We need a carousel tool magazine for our CNC router. Joinery and plastics shops still change cutters by hand between every operation and want to leave a job running. It has to hold eight HSK-F63 holders (DIN 69893-6), cutter down. Tools weigh up to 7 kg each and 35 kg together, hang up to 250 mm below the holder's face and are up to 80 mm across. During a change our spindle only moves up and down. Its nose is 140 mm across and must be clear of everything once the magazine is parked. Operators load tools by hand with no more than 150 N, and want 100 mm between neighbouring cutters for a gloved hand.

It bolts to a machined upright pad on the hollow frame, four M12 on a 130 x 130 mm square. The spindle can be taught any change point up to 550 mm out from the pad. Keep the tools 150 mm clear of the pad, because the cable chain runs there. The turning circle with tools must stay under 650 mm, the total height under 700 mm and the mass under 65 kg empty. The farthest tool should come round within 10 s, and every station must return within 0.25 mm either way. With the power off, tools must neither turn nor fall. It works indoors in wood dust, inside the router's fence, and monthly greasing is fine. The cabinet has switched three-phase 230 V, 24 V inputs and a valve with 6 bar air to spare.

We'll build 200 a year and want parts and assembly under €2,500. We're an ordinary machine builder with saws, lathes, mills, presses and welding, and we have suppliers for castings, moulding, extrusions, sheet work, gears, heat treatment, grinding, printing and coating.

## Design

**What the tools ask**

I size for 8 kg (80 N) in a station and 40 kg in all, a little above the brief. The carousel must also carry its heavy tools all on one side.

**Decisions**

1. **Tool circle of 505 mm.** Neighbouring axes are 2 × 252.5 × sin 22.5° = 193 mm apart, which leaves 113 mm between 80 mm cutters. The hand gap needs a radius of at least 235 mm and the turning circle allows at most 285 mm.

2. **Straight slide to the spindle.** A swinging arm is cheaper, but a fork on a 400 mm arm drifts 31.5² / 800 = 1.2 mm sideways while it closes on the holder. A slide enters straight. To park, it must move half the nose plus half the widest cutter, 70 + 40 = 110 mm. I give it 120 mm.

3. **One size 30 rail, beside the motor.** Two rails would need two parallel beds. One rail, 102 mm behind the carousel's axis, takes a roll moment of about 110 N m: (61 kg × 0.102 m + 8 kg × 2.41 × 0.2525 m) × 9.81. Two blocks 100 mm apart share it. The gear motor hangs in front of the beam with 12 mm to spare. The blocks cover 197 mm and travel 120 mm, so the rail is 340 mm long.

4. **Geneva drive.** A gear motor coupled straight to the disc loses: half a degree of backlash is 2.2 mm at the tool. A servo with a precision gearbox would hold position, but it takes too much of the €2,500. With a Geneva drive a plain three-phase gear motor need only stop within 45° of the middle of a 225° dwell. Meanwhile a round segment on the crank locks the wheel, with or without power. At 80 mm centres the crank radius is 80 × sin 22.5° = 30.6 mm and the wheel is 148 mm across.

5. **30 rpm at the crank.** One turn is one station, so four stations take 8 s, turning either way. A full carousel has 2.8 kg m². The wheel's peak acceleration is 0.70 × 3.14² = 6.9 rad/s², which asks 19.3 N m at the wheel. The crank sees at most 0.31 × 9.87 × 2.8 = 8.6 N m, and the motor gives 15. At 45 rpm it would need 19 N m.

6. **Play set at the lock.** The motor's seat lets it shift 0.2 mm each way along the line of centres. A screw pushes it up to a 0.02 mm feeler in the tightest hollow. That play is 0.02 / sin 65.6° × 252.5 / 80 = 0.07 mm at the tool.

7. **Tall aluminium hub.** A 250 mm tool reaches 224 mm below the disc's top. The 235 mm hub puts the carriage 284 mm below it, so the longest tool clears the plate by 60 mm. In aluminium the hub weighs 2.8 kg; steel would weigh 8.1. Two sealed 6006 bearings, 93 mm between centres, run on a fixed shaft. One-sided tools put 52 N m on them, or 560 N each.

8. **One-piece acetal forks.** Steel claws with springs mean more parts, and steel against the hardened flange. Here two relieved arms are the springs. The knobs stand 57.6 mm apart, so a 63 mm flange spreads each arm 2.7 mm on its way in. They close 21° past the holder's centre and keep 0.35 mm of spread. Ribs in the holder's groove carry the weight. The fork's top stays 8 mm under the spindle nose.

9. **Air cylinder, 25 mm bore.** I estimate 80 to 125 N to snap a holder in or out. At 6 bar the cylinder pulls 412 mm² × 0.6 = 247 N. A 20 mm bore with an 8 mm rod pulls 158 N, too little over 125 N once dust adds drag. At each end a shock absorber brakes the last 6 mm, then a hardened bolt meets a hardened button. The flow controls are set to 0.1 m/s, so the absorber takes ½ × 72 × 0.1² + 295 × 0.006 = 2.1 J of its 5.9. Without air, a 125 N loading push could drive a free carriage 0.12 m into a stop with 15 J, trap a hand and jolt a tool out. The cylinder therefore has a rod lock, which a spring closes wherever the carriage is when air fails. It is bought to hold 300 N, twice the hand force, and its hose comes from ahead of the valve. It costs more and takes 60 mm of rod, so the rod's lug hangs from a tongue on the carriage.

10. **Welded tube frame with a levelled flange.** A tilt of 0.1 mm over the flange's 176 mm screw spacing moves the change point 0.27 mm up or down. Four jack screws therefore level it before it is shimmed, bolted and dowelled.

**Making 200 a year**

- **Frame:** sawn tube and bar, and laser-cut plate, in S235. It is welded and stress relieved, then the rail bed and flange are machined square to each other. A casting would need a pattern.
- **Carriage and disc:** laser blanks, ground flat. The carriage's shaft and motor seats are cut in one set-up, and so are the disc's stations and centre bore.
- **Forks:** 1,600 a year, milled from plate on both faces. A mould would have to be paid off over that number, and 17 mm solid sections shrink unevenly. Milling asks for open inside corners.
- **Crank and wheel:** 42CrMo4, nitrided. The locking faces are ground afterwards, the wheel's eight hollows in one set-up.
- **Hub and shaft:** turned. Each has its bearing seats finished in one holding.
- **Cover and sensor brackets:** laser-cut sheet, powder coated.
- **Bought:** gear motor with brake, rail and blocks, cylinder with rod lock, absorbers, bearings, cam follower, sensors.

**Assembly**

1. Finish and paint the frame. Press in the stop buttons, then fit the rail, blocks, cylinder and its lug.
2. On the bench, fit the stop lugs, shaft, motor and crank to the carriage.
3. Pack the hub with bearings, spacers, shim and wheel, and lower it onto the shaft. Set the lock play and tighten the motor.
4. Screw the carriage to the blocks and the cylinder's lug. Fit the stops, absorbers and sensors.
5. Add the disc, forks and cover, then the tools.

**Check against the brief**

- Eight HSK-F63 tools, 7 kg each, 35 kg in all: met for the weight. 80 N bends the fork to about 1.5 MPa at the disc's edge and about 2.5 MPa in the arms; acetal takes about 13 MPa for 1,000 hours at 1% strain. The arms' stress and fatigue life at 2.7 mm of spread aren't shown and have to be worked out. Sag is to be tested.
- 250 mm tools: met, 60 mm above the carriage and 45 mm above its cables.
- Spindle nose clear when parked: met. The nearest 80 mm cutter's edge is 80 mm from the spindle's axis; the nose needs 70.
- Hand force of 150 N: estimated at up to 125 N, to be tested.
- 100 mm between cutters: met, 113 mm.
- Four M12 on 130 x 130 mm: met.
- Change point within 550 mm: met, 477 mm. Tools clear of the pad by 150 mm: met, 184 mm.
- Turning circle: met, 585 mm of 650 with 80 mm cutters. Height: met, 615 mm of 700 with tools.
- Mass: estimated at 57 kg, to be weighed.
- Farthest tool in 10 s: met, 8 s of running.
- Return within 0.25 mm: missed at the worst, and to be tested. Lock play gives 0.07 mm in the tightest hollow. Hollows to H6 and a position of 0.02 mm would allow 0.17 mm in the widest, and one-sided tools would make it 0.17 + 0.12 = 0.29 mm. They are therefore ground to H5 and 0.01 mm, at some cost. The widest then gives (0.02 + 0.0055 + 0.01) / sin 65.6° × 252.5 / 80 = 0.12 mm, and one-sided tools make it 0.12 + 0.12 = 0.24 mm. That leaves 0.01 mm, too little for the play in the gearhead's shaft and for the wheel's spigot, which can sit 0.02 mm off centre in the hub. A closer seat for the wheel has to be worked out, and the gearhead chosen by its measured shaft play.
- Power off: met for turning. Falling isn't shown: if air fails in mid-stroke, the rod lock brakes harder than a fork holds, and the hold of a crept fork is to be tested. The segment locks the disc in the dwell, the motor's brake holds it between stations, and the forks need no power. The cylinder's air holds the carriage, and the rod lock does once the air is gone.
- Dust: bearings, blocks and roller are sealed. The Geneva slots and hollows are open and need the monthly grease. Whether dust in it wears or jams a lock with 0.02 mm of play isn't known, so a guard round the wheel has to be designed.
- Cabinet supplies: met, with a 60 W three-phase 230 V motor, 24 V sensors and a 6 bar cylinder, whose lock takes the same air.
- €2,500: not costed; parts and assembly must be priced before release. The plain motor, milled forks, stock tube and standard slide parts serve it.

**Weak spots**

- Acetal creeps. A tool left for months may halve the arms' preload. A seated holder stays put up to about 23 N, and braking an 8 kg tool from 0.15 m/s would ask 15 N, so a heavy one could then shift. Forks are wear parts. At the 0.1 m/s that the flow controls are set to, braking asks 8 × 0.1² / 0.012 = 6.7 N of the 11.5 N left, and a stroke takes 1.2 s. Turning, at a peak of 0.62 × 3.14 = 1.95 rad/s, asks 8 × 1.95² × 0.2525 = 7.7 N outward, and its peak acceleration 8 × 6.9 × 0.2525 = 14 N sideways. The sideways hold has yet to be calculated, and the hold of a crept fork is to be tested. If air fails in mid-stroke, the rod lock brakes the 72 kg with 300 N, which asks 8 × 300 / 72 = 33 N. That is over even the 23 N of a fresh fork, so a tool would shift. The design needs a gentler lock or a firmer fork, and the test must include it.
- Four 8 kg tools on one side may move the change point by about 0.12 mm.
- The gearhead's flange and the rod lock follow no standard and must be checked against the suppliers' drawings.
- The disc must come off before the unit can be hoisted.

**Creeping forks, play at the lock, returning air**

The model below has neither the closer seat for the wheel nor a gearhead chosen by its shaft play yet. Both hold up its release, and so do the gentler lock or firmer fork, the guard round the wheel, the sums for the arms' stress and fatigue life and the test of a crept fork, because people load it by hand. So does the return of air after it fails in mid-stroke. The rod lock then opens while one side of the cylinder is empty, so the flow controls can't keep the carriage to 0.1 m/s, and it could trap a hand or jolt a tool out. A way to fill that side first has to be worked out.

design.py (build123d, millimetres) builds the pieces and their assembly, and ends with product, the parts list, where each made piece names the folder of its shop programs. Its other words: bodies: what moves as one, the first standing still; joins: how the copies of a body hold; joints: a tree, each at 0 in the pose drawn; after: joints that move first; holds_by: the pair that keeps a setting, or hand, or load; stops: copies that meet at the end of a range; followers: pushed along until they touch; cables: drawn only; order: each copy with the way it comes from, and how far; show: about six seconds of the product at work; stands: false if it is held, hung or bolted down; mounted: what a wall, door or bench holds; along: threaded on before the wire is fixed; prop: only held or worked on; pushed: stays until it is moved on; edge: stands at a table's edge; part_of: the larger machine; carries: the load of its use; yearly: how many are made in a year; spec: the ratings, loads, sizes and flows of such a product; harnesses: wires and cables with their ends, holds and runs, cut to length; tolerances: datums, sizes and fits that matter, by piece. Part 1 of 2:

FILE: design.py
"""Eight-station carousel tool magazine for a CNC router: a Geneva-indexed disc on an air slide."""
from math import atan2, cos, degrees, radians, sin, tan

from build123d import *


STATIONS = 8
STEP = 360 / STATIONS
TOOL_RADIUS = 252.5
LOADED = (2, 6)  # the stations that hold a tool
EDGE = 0.5  # chamfer on turned ends and on the mouths of seats
SPIGOT_PLAY = 0.01
CLEAR = {4: 4.5, 6: 6.6, 8: 9, 10: 11, 12: 13.5}  # clearance holes, ISO 273
PITCH = {4: 0.7, 5: 0.8, 6: 1, 8: 1.25, 10: 1.5}
HEAD = {5: (8.5, 4), 6: (10, 5), 8: (13, 6), 10: (16, 8)}  # ISO 4762: head, key
COUNTERBORE = {6: (11, 6.5), 8: (15, 8)}

# Welded support of hot-finished tube; it is stress relieved, then rail bed and flange are machined square to each other
BEAM_LEFT, BEAM_RIGHT, BEAM_FRONT, BEAM_TOP = -165, 175, 53, 210
BEAM_W, BEAM_H, ARM_W, ARM_H, ARM_L = 140, 80, 90, 160, 262
BEAM_WALL, ARM_WALL = 8, 5  # the beam's wall takes the rail's roll moment
BEAM_R, ARM_R = 1.5 * BEAM_WALL, 1.5 * ARM_WALL
BEAM_HOLE_D, BEAM_HOLES_X = 18, (76, 143)  # they vent the closed tube in welding and in the furnace
CAP_T, ARM_PLATE_T = 3.04, 7.94
FLANGE_W, FLANGE_T, FLANGE_RIM = 170, 14, 20
FLANGE_BOLTS, JACK_SCREWS = (130, 130), (140, 176)  # four M12 into the router, four M8 that level it for shimming
FLANGE_DOWEL_D, FLANGE_DOWELS = 8, [(-70, -112), (70, -112)]  # the router is reamed through these once the disc is level
WINDOW_X, WINDOW_W, WINDOW_H = -63, 18, 76  # the way for leads and hoses
GLAND_D, GLAND_PITCH, GLAND_L, GLAND_Z = 20, 1.5, 24, 22  # M20x1.5 conduit entry
CABLE_D, CONDUIT_SOCKET = 6.4, (17, 18)  # behind the conduit's socket the gland clamps the cable
PAD_W, PAD_H, PAD_SHOULDER_W, PAD_SHOULDER_H = 35, 6.5, 6, 3.5  # the rail lies against the shoulder
BEAM_L = BEAM_RIGHT - BEAM_LEFT
TUBE_L = BEAM_L - 2 * CAP_T
BEAM_X, BEAM_Y, BEAM_BACK = (BEAM_LEFT + BEAM_RIGHT) / 2, BEAM_FRONT + BEAM_W / 2, BEAM_FRONT + BEAM_W
ARM_X, ARM_Y, ARM_Z = BEAM_RIGHT - CAP_T - ARM_W / 2, BEAM_BACK + ARM_PLATE_T, BEAM_TOP - ARM_H / 2
ARM_END = ARM_Y + ARM_L
ARM_TIES, BEAM_TIE_X = [(190, 28), (165, 7), (165, -30), (190, -11)], -145  # tie mounts, along the arm and up its side
ARM_EARTH, EARTH_RING_T = (130, -11), 1  # the frame's earth screw, on a spot that is masked from the paint

# Size 30 profile rail and square blocks
RAIL_Y, RAIL_W, RAIL_H, RAIL_PITCH, RAIL_SCREWS = 102, 28, 26, 80, 5
RAIL_CBORE, RAIL_CBORE_DEPTH, PLUG_T = 14, 12, 3.5
BLOCK_L, BLOCK_W, BLOCK_TOP, BLOCK_HOLES = 97, 60, 45, 40
BLOCKS_X = (-110, -10)  # both stay on the rail over the cylinder's whole stroke
RAIL_Z = BEAM_TOP + PAD_H
PAD_Y = RAIL_W / 2 + PAD_SHOULDER_W - PAD_W / 2

# Carriage
PLATE_LEFT, PLATE_RIGHT, PLATE_FRONT, PLATE_T, PLATE_CORNER = -147, 52, -65, 18.5, 10
PLATE_BACK = 245
PLATE_UNDER = RAIL_Z + BLOCK_TOP
DECK = PLATE_UNDER + PLATE_T
PLATE_TIES, PLATE_THREAD = [(-138, 28), (-118, 150), (-118, 215)], 10

# Air slide: ISO 6432 cylinder 25 x 125; at each end a shock absorber brakes it onto a hardened stop
TRAVEL, STROKE = 120, 125
ROD_Y, ROD_Z, STOP_Y, STOP_SPAN = 218, 234, 158, 26
ROD_D, ROD_PITCH, NOSE_D = 10, 1.25, 22
ROD_LOCK_D, ROD_LOCK_L = 40, 60  # between nose and barrel; to be checked against the supplier's drawing
ROD_LOCK_PORT = Pos(-49, 32) * Rot(-90, 0, 0)  # the mouth of its push-in fitting, from the shoulder of the nose
LUG_T, LUG_W, STOP_LUG_W, LUG_H, LUG_SCREWS, LUG_THREAD = 16, 35, 50, 40, 22, 12
LUG_DROP = PLATE_UNDER - ROD_Z
LUGS = [(PLATE_RIGHT + ROD_LOCK_L - LUG_T / 2, ROD_Y), (PLATE_RIGHT - LUG_T / 2, STOP_Y), (PLATE_LEFT + LUG_T / 2, STOP_Y)]
ABSORBER_D, ABSORBER_PITCH, ABSORBER_L, ABSORBER_THREAD = 10, 1, 47, 40
PLUNGER_D, PLUNGER_STROKE, PLUNGER_SPARE = 3, 7, 1  # the stop is reached before the plunger bottoms
ROD_EYES = [(0, ROD_D, ROD_PITCH)]  # y and thread of a lug's holes
STOP_EYES = [(-STOP_SPAN / 2, ROD_D, ROD_PITCH), (STOP_SPAN / 2, ABSORBER_D, ABSORBER_PITCH)]
STOP_BOLT_L, BUTTON_D, BUTTON_H, BUTTON_SHANK, BUTTON_SHANK_L = 35, 10, 6, 6, 9
POST_T, POST_W, POST_H = 20, 40, 49
POST_X = (PLATE_LEFT + PLATE_RIGHT + TRAVEL) / 2
LIFT_THREAD = 16  # with the disc off, an M10 eye bolt through the carriage into the post locks the slide and lifts the unit
EAR_X, EAR_T, EAR_UP, EAR_DOWN, EAR_HOLE = 4, 7.94, 22, 94, 22.4
EAR_W = 2 * (ROD_Y - BEAM_BACK)
BARREL_D, BARREL_L, PORT_FACE, PORT_D = 32, ROD_LOCK_L + 70 + STROKE, 14, 9.73  # G1/8
ROD_SHOULDER = 28 + (STROKE - TRAVEL) / 2
COUPLER_L = 45
PORTS_X = (-9 - ROD_LOCK_L, 9 - BARREL_L)
REEDS_X, REED_DROP, FLOW_CONTROL_L = (-36 - ROD_LOCK_L, -36 - ROD_LOCK_L - TRAVEL), BARREL_D / 2 + 4.5, 28

# Geneva drive; heights count from the top of the carriage
CENTRES = 80
CRANK_R = CENTRES * sin(radians(STEP / 2))
SLOT_END = CENTRES - CRANK_R - 0.5
CRANK_RPM, DRIVE_ARC = 30, 180 - STEP
CRANK_REST = 205  # where the count sensor stops the roller, in the dwell
WHEEL_D, WHEEL_T, WHEEL_Z, WHEEL_SPIGOT = 148, 15, 25, 2.8
WHEEL_BORE = 48
ROLLER_D, ROLLER_W, ROLLER_Z, SLOT_W = 13, 9, 0.5, 13.1  # cam follower CF5; the roller drives, the segment locks
STUD_D, STUD_L, STUD_THREAD, STUD_RACE = 5, 13, 7.5, 7
HOLLOW_D, LOCK_D, RELIEF_R = 40, 39.96, 75  # slots and hollows get lithium grease NLGI 2 monthly
CRANK_Z, CRANK_BOSS_D, CRANK_BOSS_H, CRANK_D, CRANK_T, LOCK_H = 1, 47, 15, 80, 8, 15
CRANK_FACE = CRANK_BOSS_H + CRANK_T
CRANK_H = CRANK_FACE + LOCK_H
MOTOR_SHAFT, KEY_W, KEY_L, KEY_SEAT, KEYWAY_TO = 15, 5, 18, 4.5, 9.8  # DIN 6885 key 5 x 5
KEY_Z, SET_SCREW_Z = 11, 6.5  # above the crank's underside
MOTOR_BOLTS, MOTOR_FLANGE, MOTOR_FLANGE_T, MOTOR_OFFSET = 106, 120, 8, 15  # to be checked against the supplier's drawing
GEARHEAD_W, GEARHEAD_L, MOTOR_D, MOTOR_L = 82, 82, 80, 162
MOTOR_SPIGOT, MOTOR_SHIFT = 40, 0.2  # the seat fits the spigot sideways and lets it shift each way along the line of centres
PUSH_DROP, PUSH_L, PUSH_CLEAR = 10, 20, 27  # a screw pushes the spigot up to a 0.02 feeler in the tightest hollow and backs it
OUTLET_DROP, TERMINAL_DEPTH = 146, 40  # conduit entry in the motor's end cover

# Fixed shaft, two sealed 6006 bearings (ISO 15) and their spacers
BEARING_BORE, BEARING_D, BEARING_W, BEARING_SPLIT = 30, 55, 13, 38
SPACER_L, INNER_SPACER, OUTER_SPACER = 80, (30.2, 36), (49, 54.8)
PILOT_D, PILOT_Z, PILOT_H, SHAFT_LEAD = 48, 3, 6, 1.5  # a collar keeps the inner spacer within reach of the shaft's chamfer
SHIM = (45, 54.9, 0.2)  # picked so that the wheel's spigot nips the outer rings by 0.02 to 0.05
FOOT_D, FOOT_L, COLLAR_D, COLLAR_H, SHOULDER_D, WAIST_D = 25, 17.5, 50, 20, 36, 29.4
UPPER_SEAT_D = 29.99  # a sliding fit, so that the lower bearing passes it
BEARING_Z = (43, 43 + BEARING_W + SPACER_L)
STACK_TOP = BEARING_Z[1] + BEARING_W
WAIST_Z, WAIST_RAMP = (BEARING_Z[0] + BEARING_W + 2, BEARING_Z[1] - 2), 2
SHAFT_TOP, SHAFT_THREAD, SHAFT_DOWEL_R = STACK_TOP - 1, 22, 19
WASHER_D, WASHER_T = 36, 10  # under M10 screws at 30 N m
DOWEL_D, DOWEL_L, DOWEL_DEPTH, DOWEL_TIGHT = 5, 16, 10, 0.02
DOWEL_SEAT, DOWEL_SLIP = DOWEL_D - DOWEL_TIGHT, DOWEL_D + 0.02  # in the piece that keeps the dowel, and in its mate

# Hub, disc and cover
HUB_D, HUB_L = 90, 235
HUB_BORE, HUB_SPIGOT_D, HUB_SPIGOT_H, HUB_BOLT_R, HUB_BOLTS, HUB_THREAD = 45, 55, 6, 36, 4, 18
HUB_Z = WHEEL_Z + WHEEL_T
HUB_SEAT = STACK_TOP - HUB_Z
HUB_RELIEF_D, HUB_RELIEF_Z = 55.6, [z - HUB_Z for z in WAIST_Z]  # between the bearings
DISC_D, DISC_T = 400, 9
DISC_CBORE = (11.5, 4)
DISC_CLAMP_D, DISC_CLAMP_R = 8, 90  # under the cover, to hold it on the mill
DISC_Z = DECK + HUB_Z + HUB_L
DISC_TOP = DISC_Z + DISC_T
COVER_D, COVER_T, COVER_SCREW_R, COVER_SCREWS, COVER_ANGLE = 218, 2.66, 102, 3, -10

# HSK-F63 flange with its 60 degree gripper groove, DIN 69893-6
HSK_D, GROOVE_ROOT_D, GROOVE_ROOT_W, GROOVE_FLANK, HSK_FACE, HSK_FRONT = 63, 55, 3.75, 30, 18, 8
NUT_D, NUT_TOP, NUT_H, CUTTER_D, CUTTER_OUT = 50, -28, 23, 8, 50

# Fork, about the tool's axis and the middle of the groove; x points outward
FORK_T, FORK_BACK, FORK_ROOT_W, FORK_EDGE_R = 17, -80, 56, 1
FORK_SIDE = [(-52, 30), (-45, 35), (4, 38.5), (15, 37), (21, 32)]
FORK_BLENDS = [(FORK_BACK, 2), *[(x, radius) for (x, _), radius in zip(FORK_SIDE, (5, 2, 60))]]
FORK_SCOOP_R, FORK_SCOOP = 50, 2
FORK_SCREW_X, FORK_PIN_X, FORK_HOLES, FORK_PIN_D, FORK_PIN_HOLE, FORK_CBORE = -74, -62, 40, 3, 3.02, 11
FORK_SLOT_W, FORK_SLOT_END = 17, -51
DIMPLE_D, DIMPLES = 3, [(-64, 0), (-28, -29.5), (-28, 29.5)]
SLEEVE_D, SLEEVE_L, NIP = 8, 11, 0.1  # the screws (3.5 N m) nip the acetal, then seat on steel sleeves
FORK_SEAT = SLEEVE_L + NIP
SEAT_R, RIB_H, RIB_PLAY = HSK_D / 2, 2.8, 0.15  # seat and knobs bear on the flange's rim; the ribs only carry its weight
KNOB_R, KNOB_ANGLE, PRELOAD = 4.5, 21, 0.35  # the arms are drawn free: a seated holder spreads each by PRELOAD, a passing one by 2.7
KNOB_X, KNOB_Y = (f(radians(KNOB_ANGLE)) * (SEAT_R + KNOB_R - PRELOAD) for f in (sin, cos))
PIP_D, PIP_H = 5.5, 1.5
FLEX = [(0, 0), (-25, 15), (-24, 28), (11, 35.3), (9, 20)]  # between seat and knob the arm is relieved, and is the spring
FLEX_BLENDS = (10, 5)
FORK_Z = DISC_TOP + FORK_T / 2

# M8x1 inductive sensors, set by their nuts 1 from the target, and their brackets
SENSOR_D, SENSOR_L, SENSOR_THREAD, SENSOR_HOLE = 8, 40, 36, 8.5
BRACKET_T, BRACKET_W, BRACKET_FOOT, BRACKET_BEND, BRACKET_HEAD = 3.04, 32, 21, 3, 8
BRACKET_SHOULDER, BRACKET_SCREW_X, BRACKET_SCREWS = 16, 15.5, 19
COUNT_R, COUNT_H, COUNT_REACH = 45, 31, 7
HOME_ANGLE, HOME_R, HOME_H, HOME_REACH, HOME_THREAD = 135, 77, 60, 27, 10
TIE_H, TIE_BRIDGE = 7, 7.5  # cable tie mounts

UP = (Align.CENTER, Align.CENTER, Align.MIN)
DOWN = (Align.CENTER, Align.CENTER, Align.MAX)


def polar(radius, angle):
    return radius * cos(radians(angle)), radius * sin(radians(angle))


def ring_of(radius, count, start=0):
    return [polar(radius, start + 360 * i / count) for i in range(count)]


def square_of(x, y, side):
    return [(x + i * side / 2, y + j * side / 2) for i, j in ((-1, -1), (1, -1), (1, 1), (-1, 1))]


def pairs_at(places, x, span):
    """Where two holes, span apart at x in each of the places, lie in plan."""
    return [tuple((place * Pos(x, y)).position)[:2] for place in places for y in (-span / 2, span / 2)]


def groove_half(radius):
    """Half the width of the holder's groove at a radius."""
    return GROOVE_ROOT_W / 2 + (radius - GROOVE_ROOT_D / 2) * tan(radians(GROOVE_FLANK))


def rib_side(wall, way):
    """The section of a wall of the fork, from below; its rib stands out toward +x (way 1) or -x (way -1)."""
    foot, tip = (groove_half(radius) - RIB_PLAY for radius in (SEAT_R, SEAT_R - RIB_H))
    return [(wall, -FORK_T / 2), (wall, -foot), (wall + way * RIB_H, -tip), (wall + way * RIB_H, tip), (wall, foot), (wall, FORK_T / 2)]


# Places and hole patterns that several pieces share
FORKS = [Rot(0, 0, STEP * i) * Pos(TOOL_RADIUS, 0, FORK_Z) for i in range(STATIONS)]
COUNT_BRACKET = Pos(-CENTRES, 0, DECK) * Rot(0, 0, CRANK_REST) * Pos(COUNT_R, 0)
HOME_BRACKET = Rot(0, 0, HOME_ANGLE) * Pos(HOME_R, 0, DECK)
FORK_SCREW_XY = pairs_at(FORKS, FORK_SCREW_X, FORK_HOLES)
FORK_PIN_XY = pairs_at(FORKS, FORK_PIN_X, FORK_HOLES)
BRACKET_XY = pairs_at([COUNT_BRACKET, HOME_BRACKET], BRACKET_SCREW_X, BRACKET_SCREWS)
LUG_XY = pairs_at([Pos(*p) for p in LUGS], 0, LUG_SCREWS)
BLOCK_XY = [p for x in BLOCKS_X for p in square_of(x, RAIL_Y, BLOCK_HOLES)]
BLOCK_DOWELS = [(x, RAIL_Y - (BLOCK_W + DOWEL_D) / 2) for x in BLOCKS_X]  # the blocks' datum faces lie against these
JACK_XY = [tuple(p.position)[:2] for p in GridLocations(*JACK_SCREWS, 2, 2)]
MOTOR_XY = square_of(-CENTRES, 0, MOTOR_BOLTS)
HUB_XY = ring_of(HUB_BOLT_R, HUB_BOLTS)
HUB_DOWEL = polar(HUB_BOLT_R, STEP)
DISC_CLAMP_XY = ring_of(DISC_CLAMP_R, 4, STEP)
COVER_XY = ring_of(COVER_SCREW_R, COVER_SCREWS, COVER_ANGLE)
RAIL_X = [RAIL_PITCH * (i - (RAIL_SCREWS - 1) / 2) for i in range(RAIL_SCREWS)]


def drilled_depth(size, thread):
    return thread + 3 * PITCH[size]


def blind_hole(d, depth, tapped=False):
    """What a drill, or a drill and a tap, take out below z = 0."""
    r, deep = ((d - PITCH[d]) / 2, drilled_depth(d, depth)) if tapped else (d / 2, depth)
    with BuildPart() as hole:
        Cylinder(d / 2, depth, align=DOWN)
        Cylinder(r, deep, align=DOWN)
        with Locations((0, 0, -deep)):
            Cone(0, r, r / tan(radians(59)), align=DOWN)
    return hole.part


def rims(builder, *circles):
    """The round edges about the z axis at these (diameter, height) pairs."""
    return [e for e in builder.edges().filter_by(GeomType.CIRCLE)
            if any(abs(e.radius - d / 2) < 0.001 and (e.arc_center - Vector(0, 0, z)).length < 0.001 for d, z in circles)]


# ---------------------------------------------------------------- welded support

def make_beam():
    """Origin: the middle of the top face."""
    with BuildPart() as beam:
        with BuildSketch(Plane.YZ), Locations((0, -BEAM_H / 2)):
            RectangleRounded(BEAM_W, BEAM_H, BEAM_R)
            RectangleRounded(BEAM_W - 2 * BEAM_WALL, BEAM_H - 2 * BEAM_WALL, BEAM_R - BEAM_WALL, mode=Mode.SUBTRACT)
        extrude(amount=TUBE_L / 2, both=True)
        with Locations([(x, RAIL_Y - BEAM_Y) for x in RAIL_X]):
            Hole(8 / 2, BEAM_WALL)
        with Locations(Plane.XZ.offset(BEAM_W / 2)), Locations([(x - BEAM_X, -BEAM_H / 2) for x in BEAM_HOLES_X]):
            Hole(BEAM_HOLE_D / 2, BEAM_WALL)
        with Locations(Pos(BEAM_TIE_X - BEAM_X, BEAM_W / 2, -BEAM_H / 2) * Rot(-90, 0, 0)):
            Hole(4 / 2, BEAM_WALL)
    return beam.part


def make_end_cap():
    with BuildPart() as cap:
        with BuildSketch():
            RectangleRounded(BEAM_H, BEAM_W, BEAM_R)
        extrude(amount=CAP_T)
    return cap.part


def make_rail_pad():
    """Origin: under the middle of the rail."""
    with BuildPart() as pad:
        with Locations((0, PAD_Y)):
            Box(BEAM_L, PAD_W, PAD_H, align=UP)
        with Locations((0, (RAIL_W + PAD_SHOULDER_W) / 2, PAD_H)):
            Box(BEAM_L, PAD_SHOULDER_W, PAD_SHOULDER_H, align=UP)
        with Locations([(x, 0) for x in RAIL_X]):
            Hole(8 / 2)
    return pad.part


def make_arm():
    with BuildPart() as arm:
        with BuildSketch(Plane.XZ):
            RectangleRounded(ARM_W, ARM_H, ARM_R)
            RectangleRounded(ARM_W - 2 * ARM_WALL, ARM_H - 2 * ARM_WALL, ARM_R - ARM_WALL, mode=Mode.SUBTRACT)
        extrude(amount=-ARM_L)
        for d, places in (4, ARM_TIES), (5, [ARM_EARTH]):
            with Locations(Plane.YZ.offset(-ARM_W / 2)), Locations(places):
                Hole(d / 2, ARM_WALL)
    return arm.part


def make_arm_plate():
    """Closes the arm and brings all four of its walls to bear on the beam."""
    with BuildPart() as plate:
        with BuildSketch():
            RectangleRounded(ARM_W, ARM_H, ARM_R)
        extrude(amount=ARM_PLATE_T)
    return plate.part


def make_flange():
    """Origin: on the arm's axis, in the face that meets the router."""
    with BuildPart() as flange:
        with BuildSketch():
            with Locations((0, -ARM_Z)):
                RectangleRounded(FLANGE_W, BEAM_TOP + FLANGE_RIM, 8, align=(Align.CENTER, Align.MIN))
            with Locations((WINDOW_X, 0)):
                SlotOverall(WINDOW_H, WINDOW_W, rotation=90, mode=Mode.SUBTRACT)
        extrude(amount=FLANGE_T)
        with GridLocations(*FLANGE_BOLTS, 2, 2):
            Hole(CLEAR[12] / 2)
        for d, places in (8, JACK_XY), (FLANGE_DOWEL_D, FLANGE_DOWELS), (GLAND_D, [(0, GLAND_Z - ARM_Z)]):
            with Locations(places):
                Hole(d / 2)
    return flange.part


def make_cylinder_ear():
    with BuildPart() as ear:
        with BuildSketch() as outline:
            with Locations((0, (EAR_UP - EAR_DOWN) / 2)):
                Rectangle(EAR_W, EAR_UP + EAR_DOWN)
            fillet(outline.vertices().group_by(Axis.X)[-1], 15)
            Circle(EAR_HOLE / 2, mode=Mode.SUBTRACT)  # for the M22x1.5 nose of ISO 6432
        extrude(amount=EAR_T)
    return ear.part


def make_stop_post():
    with BuildPart() as post:
        Box(POST_T, POST_W, POST_H, align=UP)
        with Locations(Plane.YZ), Locations((-STOP_SPAN / 2, ROD_Z - BEAM_TOP)):
            Hole((BUTTON_SHANK - DOWEL_TIGHT) / 2)
        with Locations((0, 0, POST_H)):
            add(blind_hole(10, LIFT_THREAD, tapped=True), mode=Mode.SUBTRACT)
    return post.part


# ---------------------------------------------------------------- carriage

def make_carriage():
    """Origin: the carousel's axis, on the top face."""
    with BuildPart() as plate:
        with BuildSketch() as outline:
            with Locations((PLATE_LEFT, PLATE_FRONT)):
                Rectangle(PLATE_RIGHT - PLATE_LEFT, PLATE_BACK - PLATE_FRONT, align=Align.MIN)
            chamfer(outline.vertices(), PLATE_CORNER)
            with Locations((PLATE_RIGHT, ROD_Y)):  # the tongue that carries the rod's lug past the rod lock
                RectangleRounded(2 * ROD_LOCK_L, 2 * (PLATE_BACK - ROD_Y), PLATE_CORNER)
            with Locations((-CENTRES, 0)):
                SlotCenterToCenter(2 * MOTOR_SHIFT, MOTOR_SPIGOT, mode=Mode.SUBTRACT)
        extrude(amount=-PLATE_T)
        Hole(FOOT_D / 2)
        for d, places in (DOWEL_SEAT, [(0, SHAFT_DOWEL_R), *BLOCK_DOWELS]), (8, MOTOR_XY), (CLEAR[10], [(POST_X, STOP_Y)]):
            with Locations(places):
                Hole(d / 2)
        with Locations(Pos(PLATE_LEFT, 0, -PUSH_DROP) * Rot(0, -90, 0)):
            CounterBoreHole(8 / 2, CLEAR[8] / 2, PUSH_CLEAR, -CENTRES - PLATE_LEFT)
        with Locations(BRACKET_XY + PLATE_TIES):
            add(blind_hole(4, PLATE_THREAD, tapped=True), mode=Mode.SUBTRACT)
        for size, places in (8, BLOCK_XY), (6, LUG_XY):
            with Locations(places):
                CounterBoreHole(CLEAR[size] / 2, COUNTERBORE[size][0] / 2, COUNTERBORE[size][1])
    return plate.part


def make_lug(width=LUG_W, eyes=ROD_EYES):
    """Hangs under the carriage and takes the rod coupler."""
    with BuildPart() as lug:
        Box(LUG_T, width, LUG_H, align=DOWN)
        with GridLocations(0, LUG_SCREWS, 1, 2):
            add(blind_hole(6, LUG_THREAD, tapped=True), mode=Mode.SUBTRACT)
        for y, d, _ in eyes:
            with Locations(Plane.YZ), Locations((y, -LUG_DROP)):
                Hole(d / 2)
    return lug.part


def make_stop_lug():
    """Takes a stop bolt and a shock absorber."""
    return make_lug(STOP_LUG_W, STOP_EYES)


def make_shaft():
    """Origin: under the collar. The waist lets the lower bearing pass to its seat."""
    foot, seat, waist, top = (FOOT_D - SPIGOT_PLAY) / 2, BEARING_BORE / 2, WAIST_D / 2, UPPER_SEAT_D / 2
    lower, upper = WAIST_Z
    with BuildPart() as shaft:
        with BuildSketch(Plane.XZ):
            Polygon((0, -FOOT_L), (foot, -FOOT_L), (foot, 0), (COLLAR_D / 2, 0), (COLLAR_D / 2, COLLAR_H),
                    (SHOULDER_D / 2, COLLAR_H), (SHOULDER_D / 2, BEARING_Z[0]), (seat, BEARING_Z[0]), (seat, lower),
                    (waist, lower + WAIST_RAMP), (waist, upper - WAIST_RAMP), (top, upper), (top, SHAFT_TOP), (0, SHAFT_TOP), align=None)
        revolve()
        chamfer(rims(shaft, (2 * foot, -FOOT_L), (COLLAR_D, 0), (COLLAR_D, COLLAR_H)), EDGE)
        chamfer(rims(shaft, (UPPER_SEAT_D, SHAFT_TOP)), SHAFT_LEAD)
        with Locations(Pos(0, 0, SHAFT_TOP), Pos(0, 0, -FOOT_L) * Rot(180, 0, 0)):
            add(blind_hole(10, SHAFT_THREAD, tapped=True), mode=Mode.SUBTRACT)
        with Locations(Pos(0, SHAFT_DOWEL_R) * Rot(180, 0, 0)):
            add(blind_hole(DOWEL_SLIP, DOWEL_DEPTH), mode=Mode.SUBTRACT)
    return shaft.part


def make_ring(bore, outside, height):
    with BuildPart() as ring:
        Cylinder(outside / 2, height, align=UP)
        Hole(bore / 2)
    return ring.part


def make_inner_spacer():
    with BuildPart() as spacer:
        Cylinder(INNER_SPACER[1] / 2, SPACER_L, align=UP)
        with Locations((0, 0, PILOT_Z)):
            Cylinder(PILOT_D / 2, PILOT_H, align=UP)
        Hole(INNER_SPACER[0] / 2)
    return spacer.part


def make_outer_spacer():
    return make_ring(*OUTER_SPACER, SPACER_L)


def make_clamp_washer():
    return make_ring(CLEAR[10], WASHER_D, WASHER_T)


def make_bracket(height):
    """Origin: under the face that looks at the target; the foot points to +x."""
    with BuildPart() as bracket:
        with BuildSketch(Plane.XZ) as section:
            Rectangle(BRACKET_FOOT, BRACKET_T, align=Align.MIN)
            Rectangle(BRACKET_T, height + BRACKET_HEAD, align=Align.MIN)
            fillet(section.vertices().sort_by_distance((BRACKET_T, BRACKET_T, 0))[0], BRACKET_BEND)
            fillet(section.vertices().sort_by_distance((0, 0, 0))[0], BRACKET_BEND + BRACKET_T)
        extrude(amount=BRACKET_W / 2, both=True)
        with BuildSketch(Plane.YZ):  # the upright narrows toward the sensor
            Rectangle(BRACKET_W, 2 * BRACKET_SHOULDER)
            Polygon((-BRACKET_W / 2, BRACKET_SHOULDER), (BRACKET_W / 2, BRACKET_SHOULDER),
                    (BRACKET_HEAD, height + BRACKET_HEAD), (-BRACKET_HEAD, height + BRACKET_HEAD), align=None)
        extrude(amount=BRACKET_FOOT, mode=Mode.INTERSECT)
        with Locations((BRACKET_SCREW_X, 0)), GridLocations(0, BRACKET_SCREWS, 1, 2):
            Hole(CLEAR[4] / 2)
        with Locations(Plane.YZ), Locations((0, height)):
            Hole(SENSOR_HOLE / 2)
    return bracket.part


def make_count_bracket():
    return make_bracket(COUNT_H)


def make_home_bracket():
    return make_bracket(HOME_H)


# ---------------------------------------------------------------- Geneva drive

def make_crank():
    """Boss, disc and locking segment in one; the roller and the keyway lie toward +x."""
    with BuildPart() as crank:
        Cylinder(CRANK_BOSS_D / 2, CRANK_BOSS_H, align=UP)
        with Locations((0, 0, CRANK_BOSS_H)):
            Cylinder(CRANK_D / 2, CRANK_T, align=UP)
        Cylinder(LOCK_D / 2, CRANK_H, align=UP)
        Hole(MOTOR_SHAFT / 2)
        chamfer(rims(crank, (CRANK_BOSS_D, 0), (MOTOR_SHAFT, 0), (CRANK_D, CRANK_FACE), (LOCK_D, CRANK_H)), EDGE)
        with Locations((CENTRES, 0, CRANK_FACE)):  # the relief through which the wheel's horns swing
            Cylinder(RELIEF_R, LOCK_H, align=UP, mode=Mode.SUBTRACT)
        Box(KEYWAY_TO, KEY_W, CRANK_H, align=(Align.MIN, Align.CENTER, Align.MIN), mode=Mode.SUBTRACT)
        with Locations((CRANK_R, 0)):
            Hole(STUD_D / 2)
        with Locations(Plane.YZ), Locations((0, SET_SCREW_Z)):
            Cylinder(6 / 2, CRANK_BOSS_D / 2, align=UP, mode=Mode.SUBTRACT)
    return crank.part


def make_geneva_wheel():
    """The spigot centres it in the hub and clamps the bearings' outer rings through the shim."""
    with BuildPart() as wheel:
        with BuildSketch():
            Circle(WHEEL_D / 2)
            with PolarLocations(CENTRES, STATIONS):
                Circle(HOLLOW_D / 2, mode=Mode.SUBTRACT)
            with PolarLocations(CENTRES, STATIONS, STEP / 2):
                SlotCenterToCenter(2 * (CENTRES - SLOT_END), SLOT_W, mode=Mode.SUBTRACT)
        extrude(amount=WHEEL_T)
        Cylinder((BEARING_D - SPIGOT_PLAY) / 2, WHEEL_T + WHEEL_SPIGOT, align=UP)
        chamfer(rims(wheel, (BEARING_D - SPIGOT_PLAY, WHEEL_T + WHEEL_SPIGOT)), EDGE)
        Hole(WHEEL_BORE / 2)
        with Locations([Pos(*p) * Rot(180, 0, 0) for p in HUB_XY]):
            CounterBoreHole(CLEAR[6] / 2, COUNTERBORE[6][0] / 2, COUNTERBORE[6][1])
        with Locations(HUB_DOWEL):
            Hole(DOWEL_SLIP / 2)
    return wheel.part


# ---------------------------------------------------------------- carousel

def make_hub():
    seat, relief, (lower, upper) = BEARING_D / 2, HUB_RELIEF_D / 2, HUB_RELIEF_Z
    with BuildPart() as hub:
        Cylinder(HUB_D / 2, HUB_L, align=UP)
        Cylinder((HUB_SPIGOT_D - SPIGOT_PLAY) / 2, HUB_L + HUB_SPIGOT_H, align=UP)
        Hole(HUB_BORE / 2)
        with BuildSketch(Plane.XZ):
            Polygon((0, 0), (seat, 0), (seat, lower), (relief, lower + WAIST_RAMP), (relief, upper - WAIST_RAMP), (seat, upper),
                    (seat, HUB_SEAT), (0, HUB_SEAT), align=None)
        revolve(mode=Mode.SUBTRACT)
        chamfer(rims(hub, (HUB_D, 0), (HUB_D, HUB_L), (BEARING_D, 0), (HUB_SPIGOT_D - SPIGOT_PLAY, HUB_L + HUB_SPIGOT_H)), EDGE)
        for z, way in (0, Rot(180, 0, 0)), (HUB_L, Rot(0, 0, 0)):
            with Locations([Pos(*p, z) * way for p in HUB_XY]):
                add(blind_hole(6, HUB_THREAD, tapped=True), mode=Mode.SUBTRACT)
            with Locations(Pos(*HUB_DOWEL, z) * way):
                add(blind_hole(DOWEL_SEAT, DOWEL_DEPTH), mode=Mode.SUBTRACT)
        with Locations(Rot(0, 0, HOME_ANGLE) * Pos(HUB_D / 2, 0, HOME_H - HUB_Z) * Rot(0, 90, 0)):
            add(blind_hole(6, HOME_THREAD, tapped=True), mode=Mode.SUBTRACT)
    return hub.part


def make_disc():
    """Origin: the middle of the top face."""
    with BuildPart() as disc:
        Cylinder(DISC_D / 2, DISC_T, align=DOWN)
        Hole(HUB_SPIGOT_D / 2)
        with Locations(HUB_XY):
            CounterBoreHole(CLEAR[6] / 2, DISC_CBORE[0] / 2, DISC_CBORE[1])
        for d, places in (DOWEL_SLIP, [HUB_DOWEL]), (6, FORK_SCREW_XY), (FORK_PIN_D - DOWEL_TIGHT, FORK_PIN_XY), (4, COVER_XY):
            with Locations(places):
                Hole(d / 2)
        with Locations(DISC_CLAMP_XY):
            Hole(DISC_CLAMP_D / 2)
    return disc.part


def make_cover():
    with BuildPart() as cover:
        Cylinder(COVER_D / 2, COVER_T, align=UP)
        with Locations(COVER_XY):
            Hole(CLEAR[4] / 2)
    return cover.part


def make_fork():
    """Milled from solid plate. The ribs of seat and knobs have the flanks of the HSK-F63 groove."""
    top, knobs = FORK_T / 2, [(KNOB_X, -KNOB_Y), (KNOB_X, KNOB_Y)]
    with BuildSketch() as flex:
        Polygon(*reversed(FLEX), align=None)
        for corner, radius in zip(FLEX[2:], FLEX_BLENDS):
            fillet(flex.vertices().sort_by_distance(corner)[0], radius)
    with BuildSketch() as outline:
        with BuildLine():
            Polyline((FORK_BACK, 0), (FORK_BACK, FORK_ROOT_W / 2), *FORK_SIDE, (FORK_SIDE[-1][0], 0))
            mirror(about=Plane.XZ)
        make_face()
        for x, radius in FORK_BLENDS:
            fillet(outline.vertices().filter_by(lambda v: abs(v.X - x) < 0.001 and abs(v.Y) > 1), radius)
        with Locations((FORK_BACK + FORK_SCOOP - FORK_SCOOP_R, 0)):
            Circle(FORK_SCOOP_R, mode=Mode.SUBTRACT)
        SlotOverall(-2 * FORK_SLOT_END, FORK_SLOT_W, mode=Mode.SUBTRACT)
        add([flex.sketch, flex.sketch.mirror(Plane.XZ)], mode=Mode.SUBTRACT)
    with BuildPart() as knob:
        with BuildSketch(Plane.XZ):
            Polygon((0, -top), *rib_side(KNOB_R, 1), (0, top), align=None)
        revolve()
    with BuildPart() as fork:
        with BuildSketch():
            Polygon((0, 0), (2 * KNOB_X, 2 * KNOB_Y), (2 * FORK_BACK, 2 * KNOB_Y), (2 * FORK_BACK, 0), align=None)  # all behind the mouth
            mirror(about=Plane.XZ)
        extrude(amount=top, both=True)
        with BuildSketch(Plane.XZ):
            Polygon((0, -top), *rib_side(SEAT_R, -1), (0, top), align=None)
        revolve(mode=Mode.SUBTRACT)
        with Locations(knobs):
            add(knob.part)
        extrude(outline.sketch, FORK_T, both=True, mode=Mode.INTERSECT)
        fillet(fork.edges().group_by(Axis.Z)[-1], FORK_EDGE_R)
        with Locations([(*p, top) for p in knobs]):
            Cylinder(PIP_D / 2, PIP_H, align=UP)
        fillet(fork.edges().group_by(Axis.Z)[-1], FORK_EDGE_R)
        with Locations([(*p, top) for p in DIMPLES]):
            Cone(0, DIMPLE_D / 2, DIMPLE_D / 2 * tan(radians(GROOVE_FLANK)), align=DOWN, mode=Mode.SUBTRACT)
        with GridLocations(0, FORK_HOLES, 1, 2):
            with Locations((FORK_SCREW_X, 0)):
                Hole(SLEEVE_D / 2)
            with Locations((FORK_PIN_X, 0)):
                Hole(FORK_PIN_HOLE / 2)
        with BuildSketch(Plane.XY.offset(top)):  # the screw heads' recesses open to the back
            with Locations((FORK_BACK, 0)), GridLocations(0, FORK_HOLES, 1, 2):
                SlotCenterToCenter(2 * (FORK_SCREW_X - FORK_BACK), FORK_CBORE)
        extrude(amount=FORK_SEAT - FORK_T, mode=Mode.SUBTRACT)
    return fork.part


# ---------------------------------------------------------------- bought parts

def make_screw(d, length, head=None):
    """Socket cap screw, or with head = (diameter, height, key) a button head screw."""
    across, high, key = head or (HEAD[d][0], d, HEAD[d][1])
    with BuildPart() as screw:
        Cylinder(across / 2, high, align=UP)
        fillet(rims(screw, (across, high)), high * (0.8 if head else 0.1))
        Cylinder(d / 2, length, align=DOWN)
        with BuildSketch(Plane.XY.offset(high)):
            RegularPolygon(key / 2, 6, major_radius=False)
        extrude(amount=-0.55 * high, mode=Mode.SUBTRACT)
    return screw.part


def make_bolt(d, length, flats, high):
    with BuildPart() as bolt:
        with BuildSketch():
            RegularPolygon(flats / 2, 6, major_radius=False)
        extrude(amount=high)
        Cylinder(d / 2, length, align=DOWN)
    return bolt.part


def make_set_screw(d, length):
    with BuildPart() as screw:
        Cylinder(d / 2, length, align=DOWN)
        chamfer(rims(screw, (d, -length)), 0.6)
        with BuildSketch():
            RegularPolygon(d / 4, 6, major_radius=False)
        extrude(amount=-0.6 * d, mode=Mode.SUBTRACT)
    return screw.part


def make_nut(d, flats, height):
    with BuildPart() as nut:
        with BuildSketch():
            RegularPolygon(flats / 2, 6, major_radius=False, rotation=30)
        extrude(amount=height)
        Hole(d / 2)
    return nut.part


def make_pin(d, length):
    with BuildPart() as pin:
        Cylinder(d / 2, length, align=UP)
        chamfer(pin.edges().filter_by(GeomType.CIRCLE), 0.4)
    return pin.part


def make_key():
    """It lies on the motor shaft, toward +x."""
    with BuildPart() as key:
        with BuildSketch(Plane.YZ.offset(KEY_SEAT)):
            SlotOverall(KEY_L, KEY_W, rotation=90)
        extrude(amount=KEY_W)
    return key.part


def rail_section(play=0):
    half = [(RAIL_W / 2, 0), (RAIL_W / 2, 7), (9, 11), (9, 15), (RAIL_W / 2, 19.5), (RAIL_W / 2, 23), (11.5, RAIL_H)]
    with BuildSketch() as section:
        Polygon(*half, *[(-y, z) for y, z in reversed(half)], align=None)
        if play:
            offset(amount=play, kind=Kind.INTERSECTION)
    return section.sketch


def make_rail():
    with BuildPart() as rail:
        extrude(Plane.YZ * rail_section(), BEAM_L / 2, both=True)
        with Locations([(x, 0, RAIL_H) for x in RAIL_X]):
            CounterBoreHole(CLEAR[8] / 2, RAIL_CBORE / 2, RAIL_CBORE_DEPTH)
    return rail.part


def make_guide_block():
    """Origin: on the rail's foot."""
    with BuildPart() as block:
        with Locations((0, 0, 6)):
            Box(70, BLOCK_W, BLOCK_TOP - 6, align=UP)
            Box(BLOCK_L, BLOCK_W - 2, BLOCK_TOP - 8, align=UP)
        extrude(Plane.YZ * rail_section(0.03), BLOCK_L, both=True, mode=Mode.SUBTRACT)
        with Locations((0, 0, BLOCK_TOP)), GridLocations(BLOCK_HOLES, BLOCK_HOLES, 2, 2):
            Hole(8 / 2, 10)
        with Locations(Plane.YZ.offset(BLOCK_L / 2)), Locations((0, BLOCK_TOP - 9.5)):  # grease nipple
            Cylinder(7 / 2, 12, align=UP)
    return block.part


OUTLET = Pos(MOTOR_D / 2 - MOTOR_OFFSET, 0, -OUTLET_DROP) * Rot(0, 90, 0)


def make_gear_motor():
    """Origin: the output shaft, on the flange's face."""
    with BuildPart() as motor:
        with BuildSketch():
            RectangleRounded(MOTOR_FLANGE, MOTOR_FLANGE, 7)
            with GridLocations(MOTOR_BOLTS, MOTOR_BOLTS, 2, 2):
                Circle(CLEAR[8] / 2, mode=Mode.SUBTRACT)
        extrude(amount=-MOTOR_FLANGE_T)
        for start, end in (0, GEARHEAD_L - 9), (GEARHEAD_L - 8, GEARHEAD_L):  # gear case, and the motor's own flange
            with BuildSketch(Plane.XY.offset(-start)), Locations((-MOTOR_OFFSET, 0)):
                RectangleRounded(GEARHEAD_W, GEARHEAD_W, 6)
            extrude(amount=start - end)
        with Locations((-MOTOR_OFFSET, 0)):
            Cylinder(MOTOR_D / 2, MOTOR_L, align=DOWN)
        fillet(motor.edges().group_by(Axis.Z)[0], 3)
        with Locations((-MOTOR_OFFSET - GEARHEAD_W / 2, 0, -30)):  # box of the brake rectifier
            Box(20, 66, 70, align=(Align.MAX, Align.CENTER, Align.MAX))
        Cylinder((MOTOR_SPIGOT - SPIGOT_PLAY) / 2, 12, align=UP)
        Hole(20.06 / 2, 30)
        with Locations(OUTLET):
            Hole(GLAND_D / 2, TERMINAL_DEPTH)
    return motor.part


def make_motor_shaft():
    """Origin: the shoulder that the crank stands on."""
    with BuildPart() as shaft:
        Cylinder(20 / 2, CRANK_Z + PLATE_T + 30, align=DOWN)
        Cylinder(MOTOR_SHAFT / 2, 2 * KEY_Z, align=UP)
        with Locations((0, 0, KEY_Z)):
            add(make_key(), mode=Mode.SUBTRACT)
    return shaft.part


def make_roller_stud():
    """Origin: the side plate that seats on the crank."""
    height = ROLLER_W + 2 * ROLLER_Z
    with BuildPart() as stud:
        Cylinder(STUD_D / 2, STUD_L, align=DOWN)
        Cylinder(9.3 / 2, ROLLER_Z, align=UP)
        Cylinder(STUD_RACE / 2, height, align=UP)
        with BuildSketch(Plane.XY.offset(height)):
            RegularPolygon(3 / 2, 6, major_radius=False)
        extrude(amount=-3, mode=Mode.SUBTRACT)
    return stud.part


def make_air_cylinder():
    """Origin: the shoulder of the nose; the rod comes out along +x and the G1/8 ports face +y."""
    with BuildPart() as cylinder:
        with Locations(Plane.YZ):
            Cylinder(BARREL_D / 2, BARREL_L, align=DOWN)
            Cylinder(ROD_LOCK_D / 2, ROD_LOCK_L - 4, align=DOWN)
            Cylinder(NOSE_D / 2, 22, align=UP)
            Hole((ROD_D + 0.06) / 2, BARREL_L - 20)
        with Locations([Pos(x, PORT_FACE) * Rot(-90, 0, 0) for x in PORTS_X]):
            Box(18, BARREL_D, BARREL_D, align=UP, mode=Mode.SUBTRACT)
            Hole(PORT_D / 2, 8.5)
        with Locations(ROD_LOCK_PORT):
            Cylinder(12 / 2, 14, align=DOWN)
            Hole(4 / 2, 20)
    return cylinder.part


def make_piston_rod():
    """Origin: where the thread begins."""
    with BuildPart() as rod:
        with Locations((0, 0, 22)):
            Cylinder(ROD_D / 2, BARREL_L + 22, align=DOWN)
    return rod.part


def make_rod_coupler():
    """Floating joint; origin: the root of its stud."""
    with BuildPart() as coupler:
        with BuildSketch():
            RegularPolygon(17 / 2, 6, major_radius=False)
        extrude(amount=-COUPLER_L)
        with Locations((0, 0, -6)):
            Cylinder(26 / 2, 24, align=DOWN)
        Cylinder(ROD_D / 2, 20, align=UP)
        with Locations((0, 0, -COUPLER_L)):
            Hole(ROD_D / 2, 12)
    return coupler.part


def make_stop_button():
    """Origin: under its head."""
    with BuildPart() as button:
        Cylinder(BUTTON_D / 2, BUTTON_H, align=UP)
        Cylinder(BUTTON_SHANK / 2, BUTTON_SHANK_L, align=DOWN)
        chamfer(rims(button, (BUTTON_D, BUTTON_H), (BUTTON_SHANK, -BUTTON_SHANK_L)), EDGE)
    return button.part


def make_shock_absorber():
    """Origin: the nose; the plunger comes out toward -z."""
    with BuildPart() as absorber:
        Cylinder(ABSORBER_D / 2, ABSORBER_THREAD, align=UP)
        with BuildSketch():
            RegularPolygon(7 / 2, 6, major_radius=False)
        extrude(amount=ABSORBER_L)
        Cylinder((PLUNGER_D + 0.06) / 2, 3 * PLUNGER_STROKE, align=UP, mode=Mode.SUBTRACT)
    return absorber.part


def make_fitting(thread, thread_l, flats, length, bore):
    """A screw-in fitting for a hose or conduit; origin: under its hexagon."""
    with BuildPart() as fitting:
        with BuildSketch():
            RegularPolygon(flats / 2, 6, major_radius=False)
        extrude(amount=5)
        Cylinder(flats / 2 - 0.5, length, align=UP)
        Cylinder(thread / 2, thread_l, align=DOWN)
        Hole(bore / 2)
    return fitting.part


def make_conduit_fitting():
    with BuildPart() as fitting:
        add(make_fitting(GLAND_D, 10, 24, GLAND_L, CABLE_D))
        with Locations((0, 0, GLAND_L)):
            Hole(CONDUIT_SOCKET[0] / 2, CONDUIT_SOCKET[1])
    return fitting.part


def make_flow_control():
    with BuildPart() as valve:
        add(make_fitting(PORT_D, 6, 14, FLOW_CONTROL_L, 4))
        with Locations(Pos(0, 4, 14) * Rot(-90, 0, 0)):
            Cylinder(8 / 2, 14, align=UP)
    return valve.part


def make_reed_switch():
    """With its band round the cylinder's barrel, which lies along x."""
    with BuildPart() as switch:
        with Locations((0, 0, -REED_DROP)):
            Box(24, 8, 8)
        with Locations(Plane.YZ):
            Cylinder(BARREL_D / 2 + 0.8, 9)
            Hole(BARREL_D / 2)
    return switch.part


def make_sensor():
    """Origin: the sensing face."""
    with BuildPart() as sensor:
        Cylinder(SENSOR_D / 2, SENSOR_THREAD, align=UP)
        Cylinder(6.5 / 2, SENSOR_L, align=UP)
    return sensor.part


def make_tie_mount():
    """A saddle with two bridges; the bundle lies along y."""
    with BuildPart() as mount:
        Box(14, 22, TIE_H, align=UP)
        with Locations((0, 0, TIE_H)):
            CounterBoreHole(CLEAR[4] / 2, 8.5 / 2, 5)
        with Locations((0, -TIE_BRIDGE, 4), (0, TIE_BRIDGE, 4)):
            Box(14, 4, 2, mode=Mode.SUBTRACT)
    return mount.part


def make_tool_holder():
    """HSK-F63 collet chuck with its ER32 collet; origin: the middle of the groove."""
    rim, root, end = HSK_D / 2, GROOVE_ROOT_D / 2, HSK_FACE + 25
    with BuildPart() as holder:
        with BuildSketch(Plane.XZ):
            Polygon((CUTTER_D / 2, NUT_TOP - NUT_H), (13, NUT_TOP - NUT_H), (13, NUT_TOP - 14), (20, NUT_TOP - 14),
                    (20, NUT_TOP + 2), (21, NUT_TOP + 3), (21, -HSK_FRONT), (rim, -HSK_FRONT), (rim, -groove_half(rim)),
                    (root, -groove_half(root)), (root, groove_half(root)), (rim, groove_half(rim)), (rim, HSK_FACE),
                    (19.25, HSK_FACE), (18, end), (14.5, end), (13, end - 1.5), (13, end - 7), (15, end - 10),
                    (15, HSK_FACE - 4), (0, HSK_FACE - 4), (0, NUT_TOP + 5), (CUTTER_D / 2, NUT_TOP + 5), align=None)
        revolve()
        chamfer(rims(holder, (HSK_D, HSK_FACE), (HSK_D, -HSK_FRONT), (36, end)), 0.8)
    return holder.part


def make_collet_nut():
    with BuildPart() as nut:
        Cylinder(NUT_D / 2, NUT_H, align=DOWN)
        chamfer(rims(nut, (NUT_D, 0), (NUT_D, -NUT_H)), 1.2)
        Hole(40 / 2, 16)
        Hole(26 / 2)
        with Locations((0, 0, -NUT_H)), PolarLocations(NUT_D / 2, 6):  # spanner slots
            Box(6, 6, 11, align=UP, mode=Mode.SUBTRACT)
    return nut.part


def make_cutter():
    """Pointed two-flute router bit; origin: the collet's face."""
    with BuildPart() as cutter:
        with BuildSketch(Plane.XZ):
            Polygon((0, -CUTTER_OUT), (0.5, -CUTTER_OUT), (CUTTER_D / 2, 10 - CUTTER_OUT), (CUTTER_D / 2, NUT_H + 5),
                    (0, NUT_H + 5), align=None)
        revolve()
        with Locations((0, 0, -CUTTER_OUT)), PolarLocations(0.8, 2):
            Box(CUTTER_D, CUTTER_D, 28, align=Align.MIN, mode=Mode.SUBTRACT)
    return cutter.part


# ---------------------------------------------------------------- assembly

FLIP, TO_X, FROM_X = Rot(180, 0, 0), Rot(0, 90, 0), Rot(0, -90, 0)
CRANK = Pos(-CENTRES, 0, DECK + CRANK_Z) * Rot(0, 0, CRANK_REST)
MOTOR = Pos(-CENTRES, 0, PLATE_UNDER)
CYLINDER = Pos(EAR_X, ROD_Y, ROD_Z)
FLANGE = Pos(ARM_X, ARM_END + FLANGE_T, ARM_Z) * Rot(90, 0, 0)
INLET = Pos(ARM_X, ARM_END, GLAND_Z) * Rot(90, 0, 0)
ARM_SIDE = Pos(ARM_X - ARM_W / 2, ARM_Y, ARM_Z)
EARTH = ARM_SIDE * Pos(0, *ARM_EARTH) * FROM_X
PORTS = [CYLINDER * Pos(x, PORT_FACE) * Rot(-90, 0, 0) for x in PORTS_X]
SENSOR_EYES = [COUNT_BRACKET * Pos(0, 0, COUNT_H) * TO_X, HOME_BRACKET * Pos(0, 0, HOME_H) * TO_X]
SENSORS = [eye * Pos(0, 0, -reach) for eye, reach in zip(SENSOR_EYES, (COUNT_REACH, HOME_REACH))]
TIES = [*[Pos(*p, DECK) for p in PLATE_TIES], *[ARM_SIDE * Pos(0, *p) * FROM_X for p in ARM_TIES],
        Pos(BEAM_TIE_X, BEAM_BACK, BEAM_TOP - BEAM_H / 2) * Rot(-90, 0, 0)]
COUPLER_X = PLATE_RIGHT + ROD_LOCK_L - LUG_T - 5
POST_FACES = [Pos(POST_X + POST_T / 2, STOP_Y, ROD_Z) * TO_X, Pos(POST_X - POST_T / 2, STOP_Y, ROD_Z) * FROM_X]
BUTTONS = [Pos(0, -STOP_SPAN / 2) * face for face in POST_FACES]
ABSORBERS = [Pos(0, STOP_SPAN / 2) * face * Pos(0, 0, gap + PLUNGER_SPARE) for face, gap in zip(POST_FACES, (0, TRAVEL))]
LUG_FACES = [Pos(PLATE_RIGHT, STOP_Y, ROD_Z) * TO_X, Pos(PLATE_LEFT, STOP_Y, ROD_Z) * FROM_X]
TOOLS = [FORKS[i] * Pos(0, 0, -RIB_PLAY) for i in LOADED]

if __name__ == "__main__":
    end_cap, stop_lug, fork, clamp_washer = make_end_cap(), make_stop_lug(), make_fork(), make_clamp_washer()
    m6x20, m8x20, m8x25, m10x25 = make_screw(6, 20), make_screw(8, 20), make_screw(8, 25), make_screw(10, 25)
    m4x10, disc_screw = make_screw(4, 10, (7.6, 2.2, 2.5)), make_screw(6, 20, (10.5, 3.3, 4))
    sleeve, motor_bolt = make_ring(6.4, SLEEVE_D, SLEEVE_L), make_bolt(8, 25, 13, 5.3)
    dowel, fork_pin, plug = make_pin(DOWEL_D, DOWEL_L), make_pin(FORK_PIN_D, 24), make_pin(RAIL_CBORE, PLUG_T)
    inner_ring, outer_ring = make_ring(BEARING_BORE, BEARING_SPLIT, BEARING_W), make_ring(BEARING_SPLIT + 0.1, BEARING_D, BEARING_W)
    lock_nut, sensor_nut, sensor = make_nut(ROD_D, 16, 5), make_nut(SENSOR_D, 13, 4), make_sensor()
    block, flow_control, reed_switch = make_guide_block(), make_flow_control(), make_reed_switch()
    stop_bolt, button, jack_screw = make_bolt(ROD_D, STOP_BOLT_L, 16, 6.4), make_stop_button(), make_set_screw(8, PUSH_L)
    absorber, plunger = make_shock_absorber(), make_pin(PLUNGER_D, 3 * PLUNGER_STROKE)
    conduit_fitting, tie_mount = make_conduit_fitting(), make_tie_mount()
    holder, collet_nut, cutter = make_tool_holder(), make_collet_nut(), make_cutter()
    assembly = Compound(children=[
        Location((BEAM_X, BEAM_Y, BEAM_TOP)) * make_beam(),  # Beam-1
        *[Location((x, BEAM_Y, BEAM_TOP - BEAM_H / 2)) * TO_X * end_cap for x in (BEAM_LEFT, BEAM_RIGHT - CAP_T)],  # End cap
        Location((BEAM_X, RAIL_Y, BEAM_TOP)) * make_rail_pad(),  # Rail pad-1
        Location((ARM_X, ARM_Y, ARM_Z), (90, 0, 0)) * make_arm_plate(),  # Arm plate-1
        Location((ARM_X, ARM_Y, ARM_Z)) * make_arm(),  # Arm-1
        FLANGE * make_flange(),  # Flange-1
        *[FLANGE * Pos(*p, PUSH_L) * jack_screw for p in JACK_XY],  # Jack screw
        EARTH * Pos(0, 0, EARTH_RING_T) * make_screw(5, 6),  # Earth screw-1
        CYLINDER * Plane.YZ.location * make_cylinder_ear(),  # Cylinder ear-1
        Location((POST_X, STOP_Y, BEAM_TOP)) * make_stop_post(),  # Stop post-1
        *[place * button for place in BUTTONS],  # Stop button
        Location((BEAM_X, RAIL_Y, RAIL_Z)) * make_rail(),  # Guide rail-1
        *[Location((BEAM_X + x, RAIL_Y, RAIL_Z + RAIL_H - RAIL_CBORE_DEPTH)) * m8x25 for x in RAIL_X],  # Rail screw
        *[Location((BEAM_X + x, RAIL_Y, RAIL_Z + RAIL_H - PLUG_T)) * plug for x in RAIL_X],  # Rail plug
        CYLINDER * make_air_cylinder(),  # Air cylinder-1
        CYLINDER * Pos(ROD_SHOULDER, 0) * TO_X * make_piston_rod(),  # Piston rod-1
        CYLINDER * Pos(EAR_T, 0) * TO_X * make_nut(NOSE_D, 27, 8),  # Cylinder nut-1
        *[place * flow_control for place in PORTS],  # Flow control
        *[CYLINDER * Pos(x, 0) * reed_switch for x in REEDS_X],  # Reed switch
        Location((COUPLER_X, ROD_Y, ROD_Z)) * TO_X * make_rod_coupler(),  # Rod coupler-1
        *[Location((x, ROD_Y, ROD_Z)) * TO_X * lock_nut for x in (COUPLER_X - COUPLER_L - 5, COUPLER_X)],  # Lock nut
        *[Pos(0, -STOP_SPAN / 2) * face * lock_nut for face in LUG_FACES],  # Lock nut
        *[place * Pos(0, 0, BUTTON_H + gap + STOP_BOLT_L) * stop_bolt for place, gap in zip(BUTTONS, (0, TRAVEL))],  # Stop bolt
        *[place * absorber for place in ABSORBERS],  # Shock absorber
        *[place * Pos(0, 0, -out) * plunger for place, out in zip(ABSORBERS, (PLUNGER_SPARE, PLUNGER_STROKE))],  # Absorber plunger
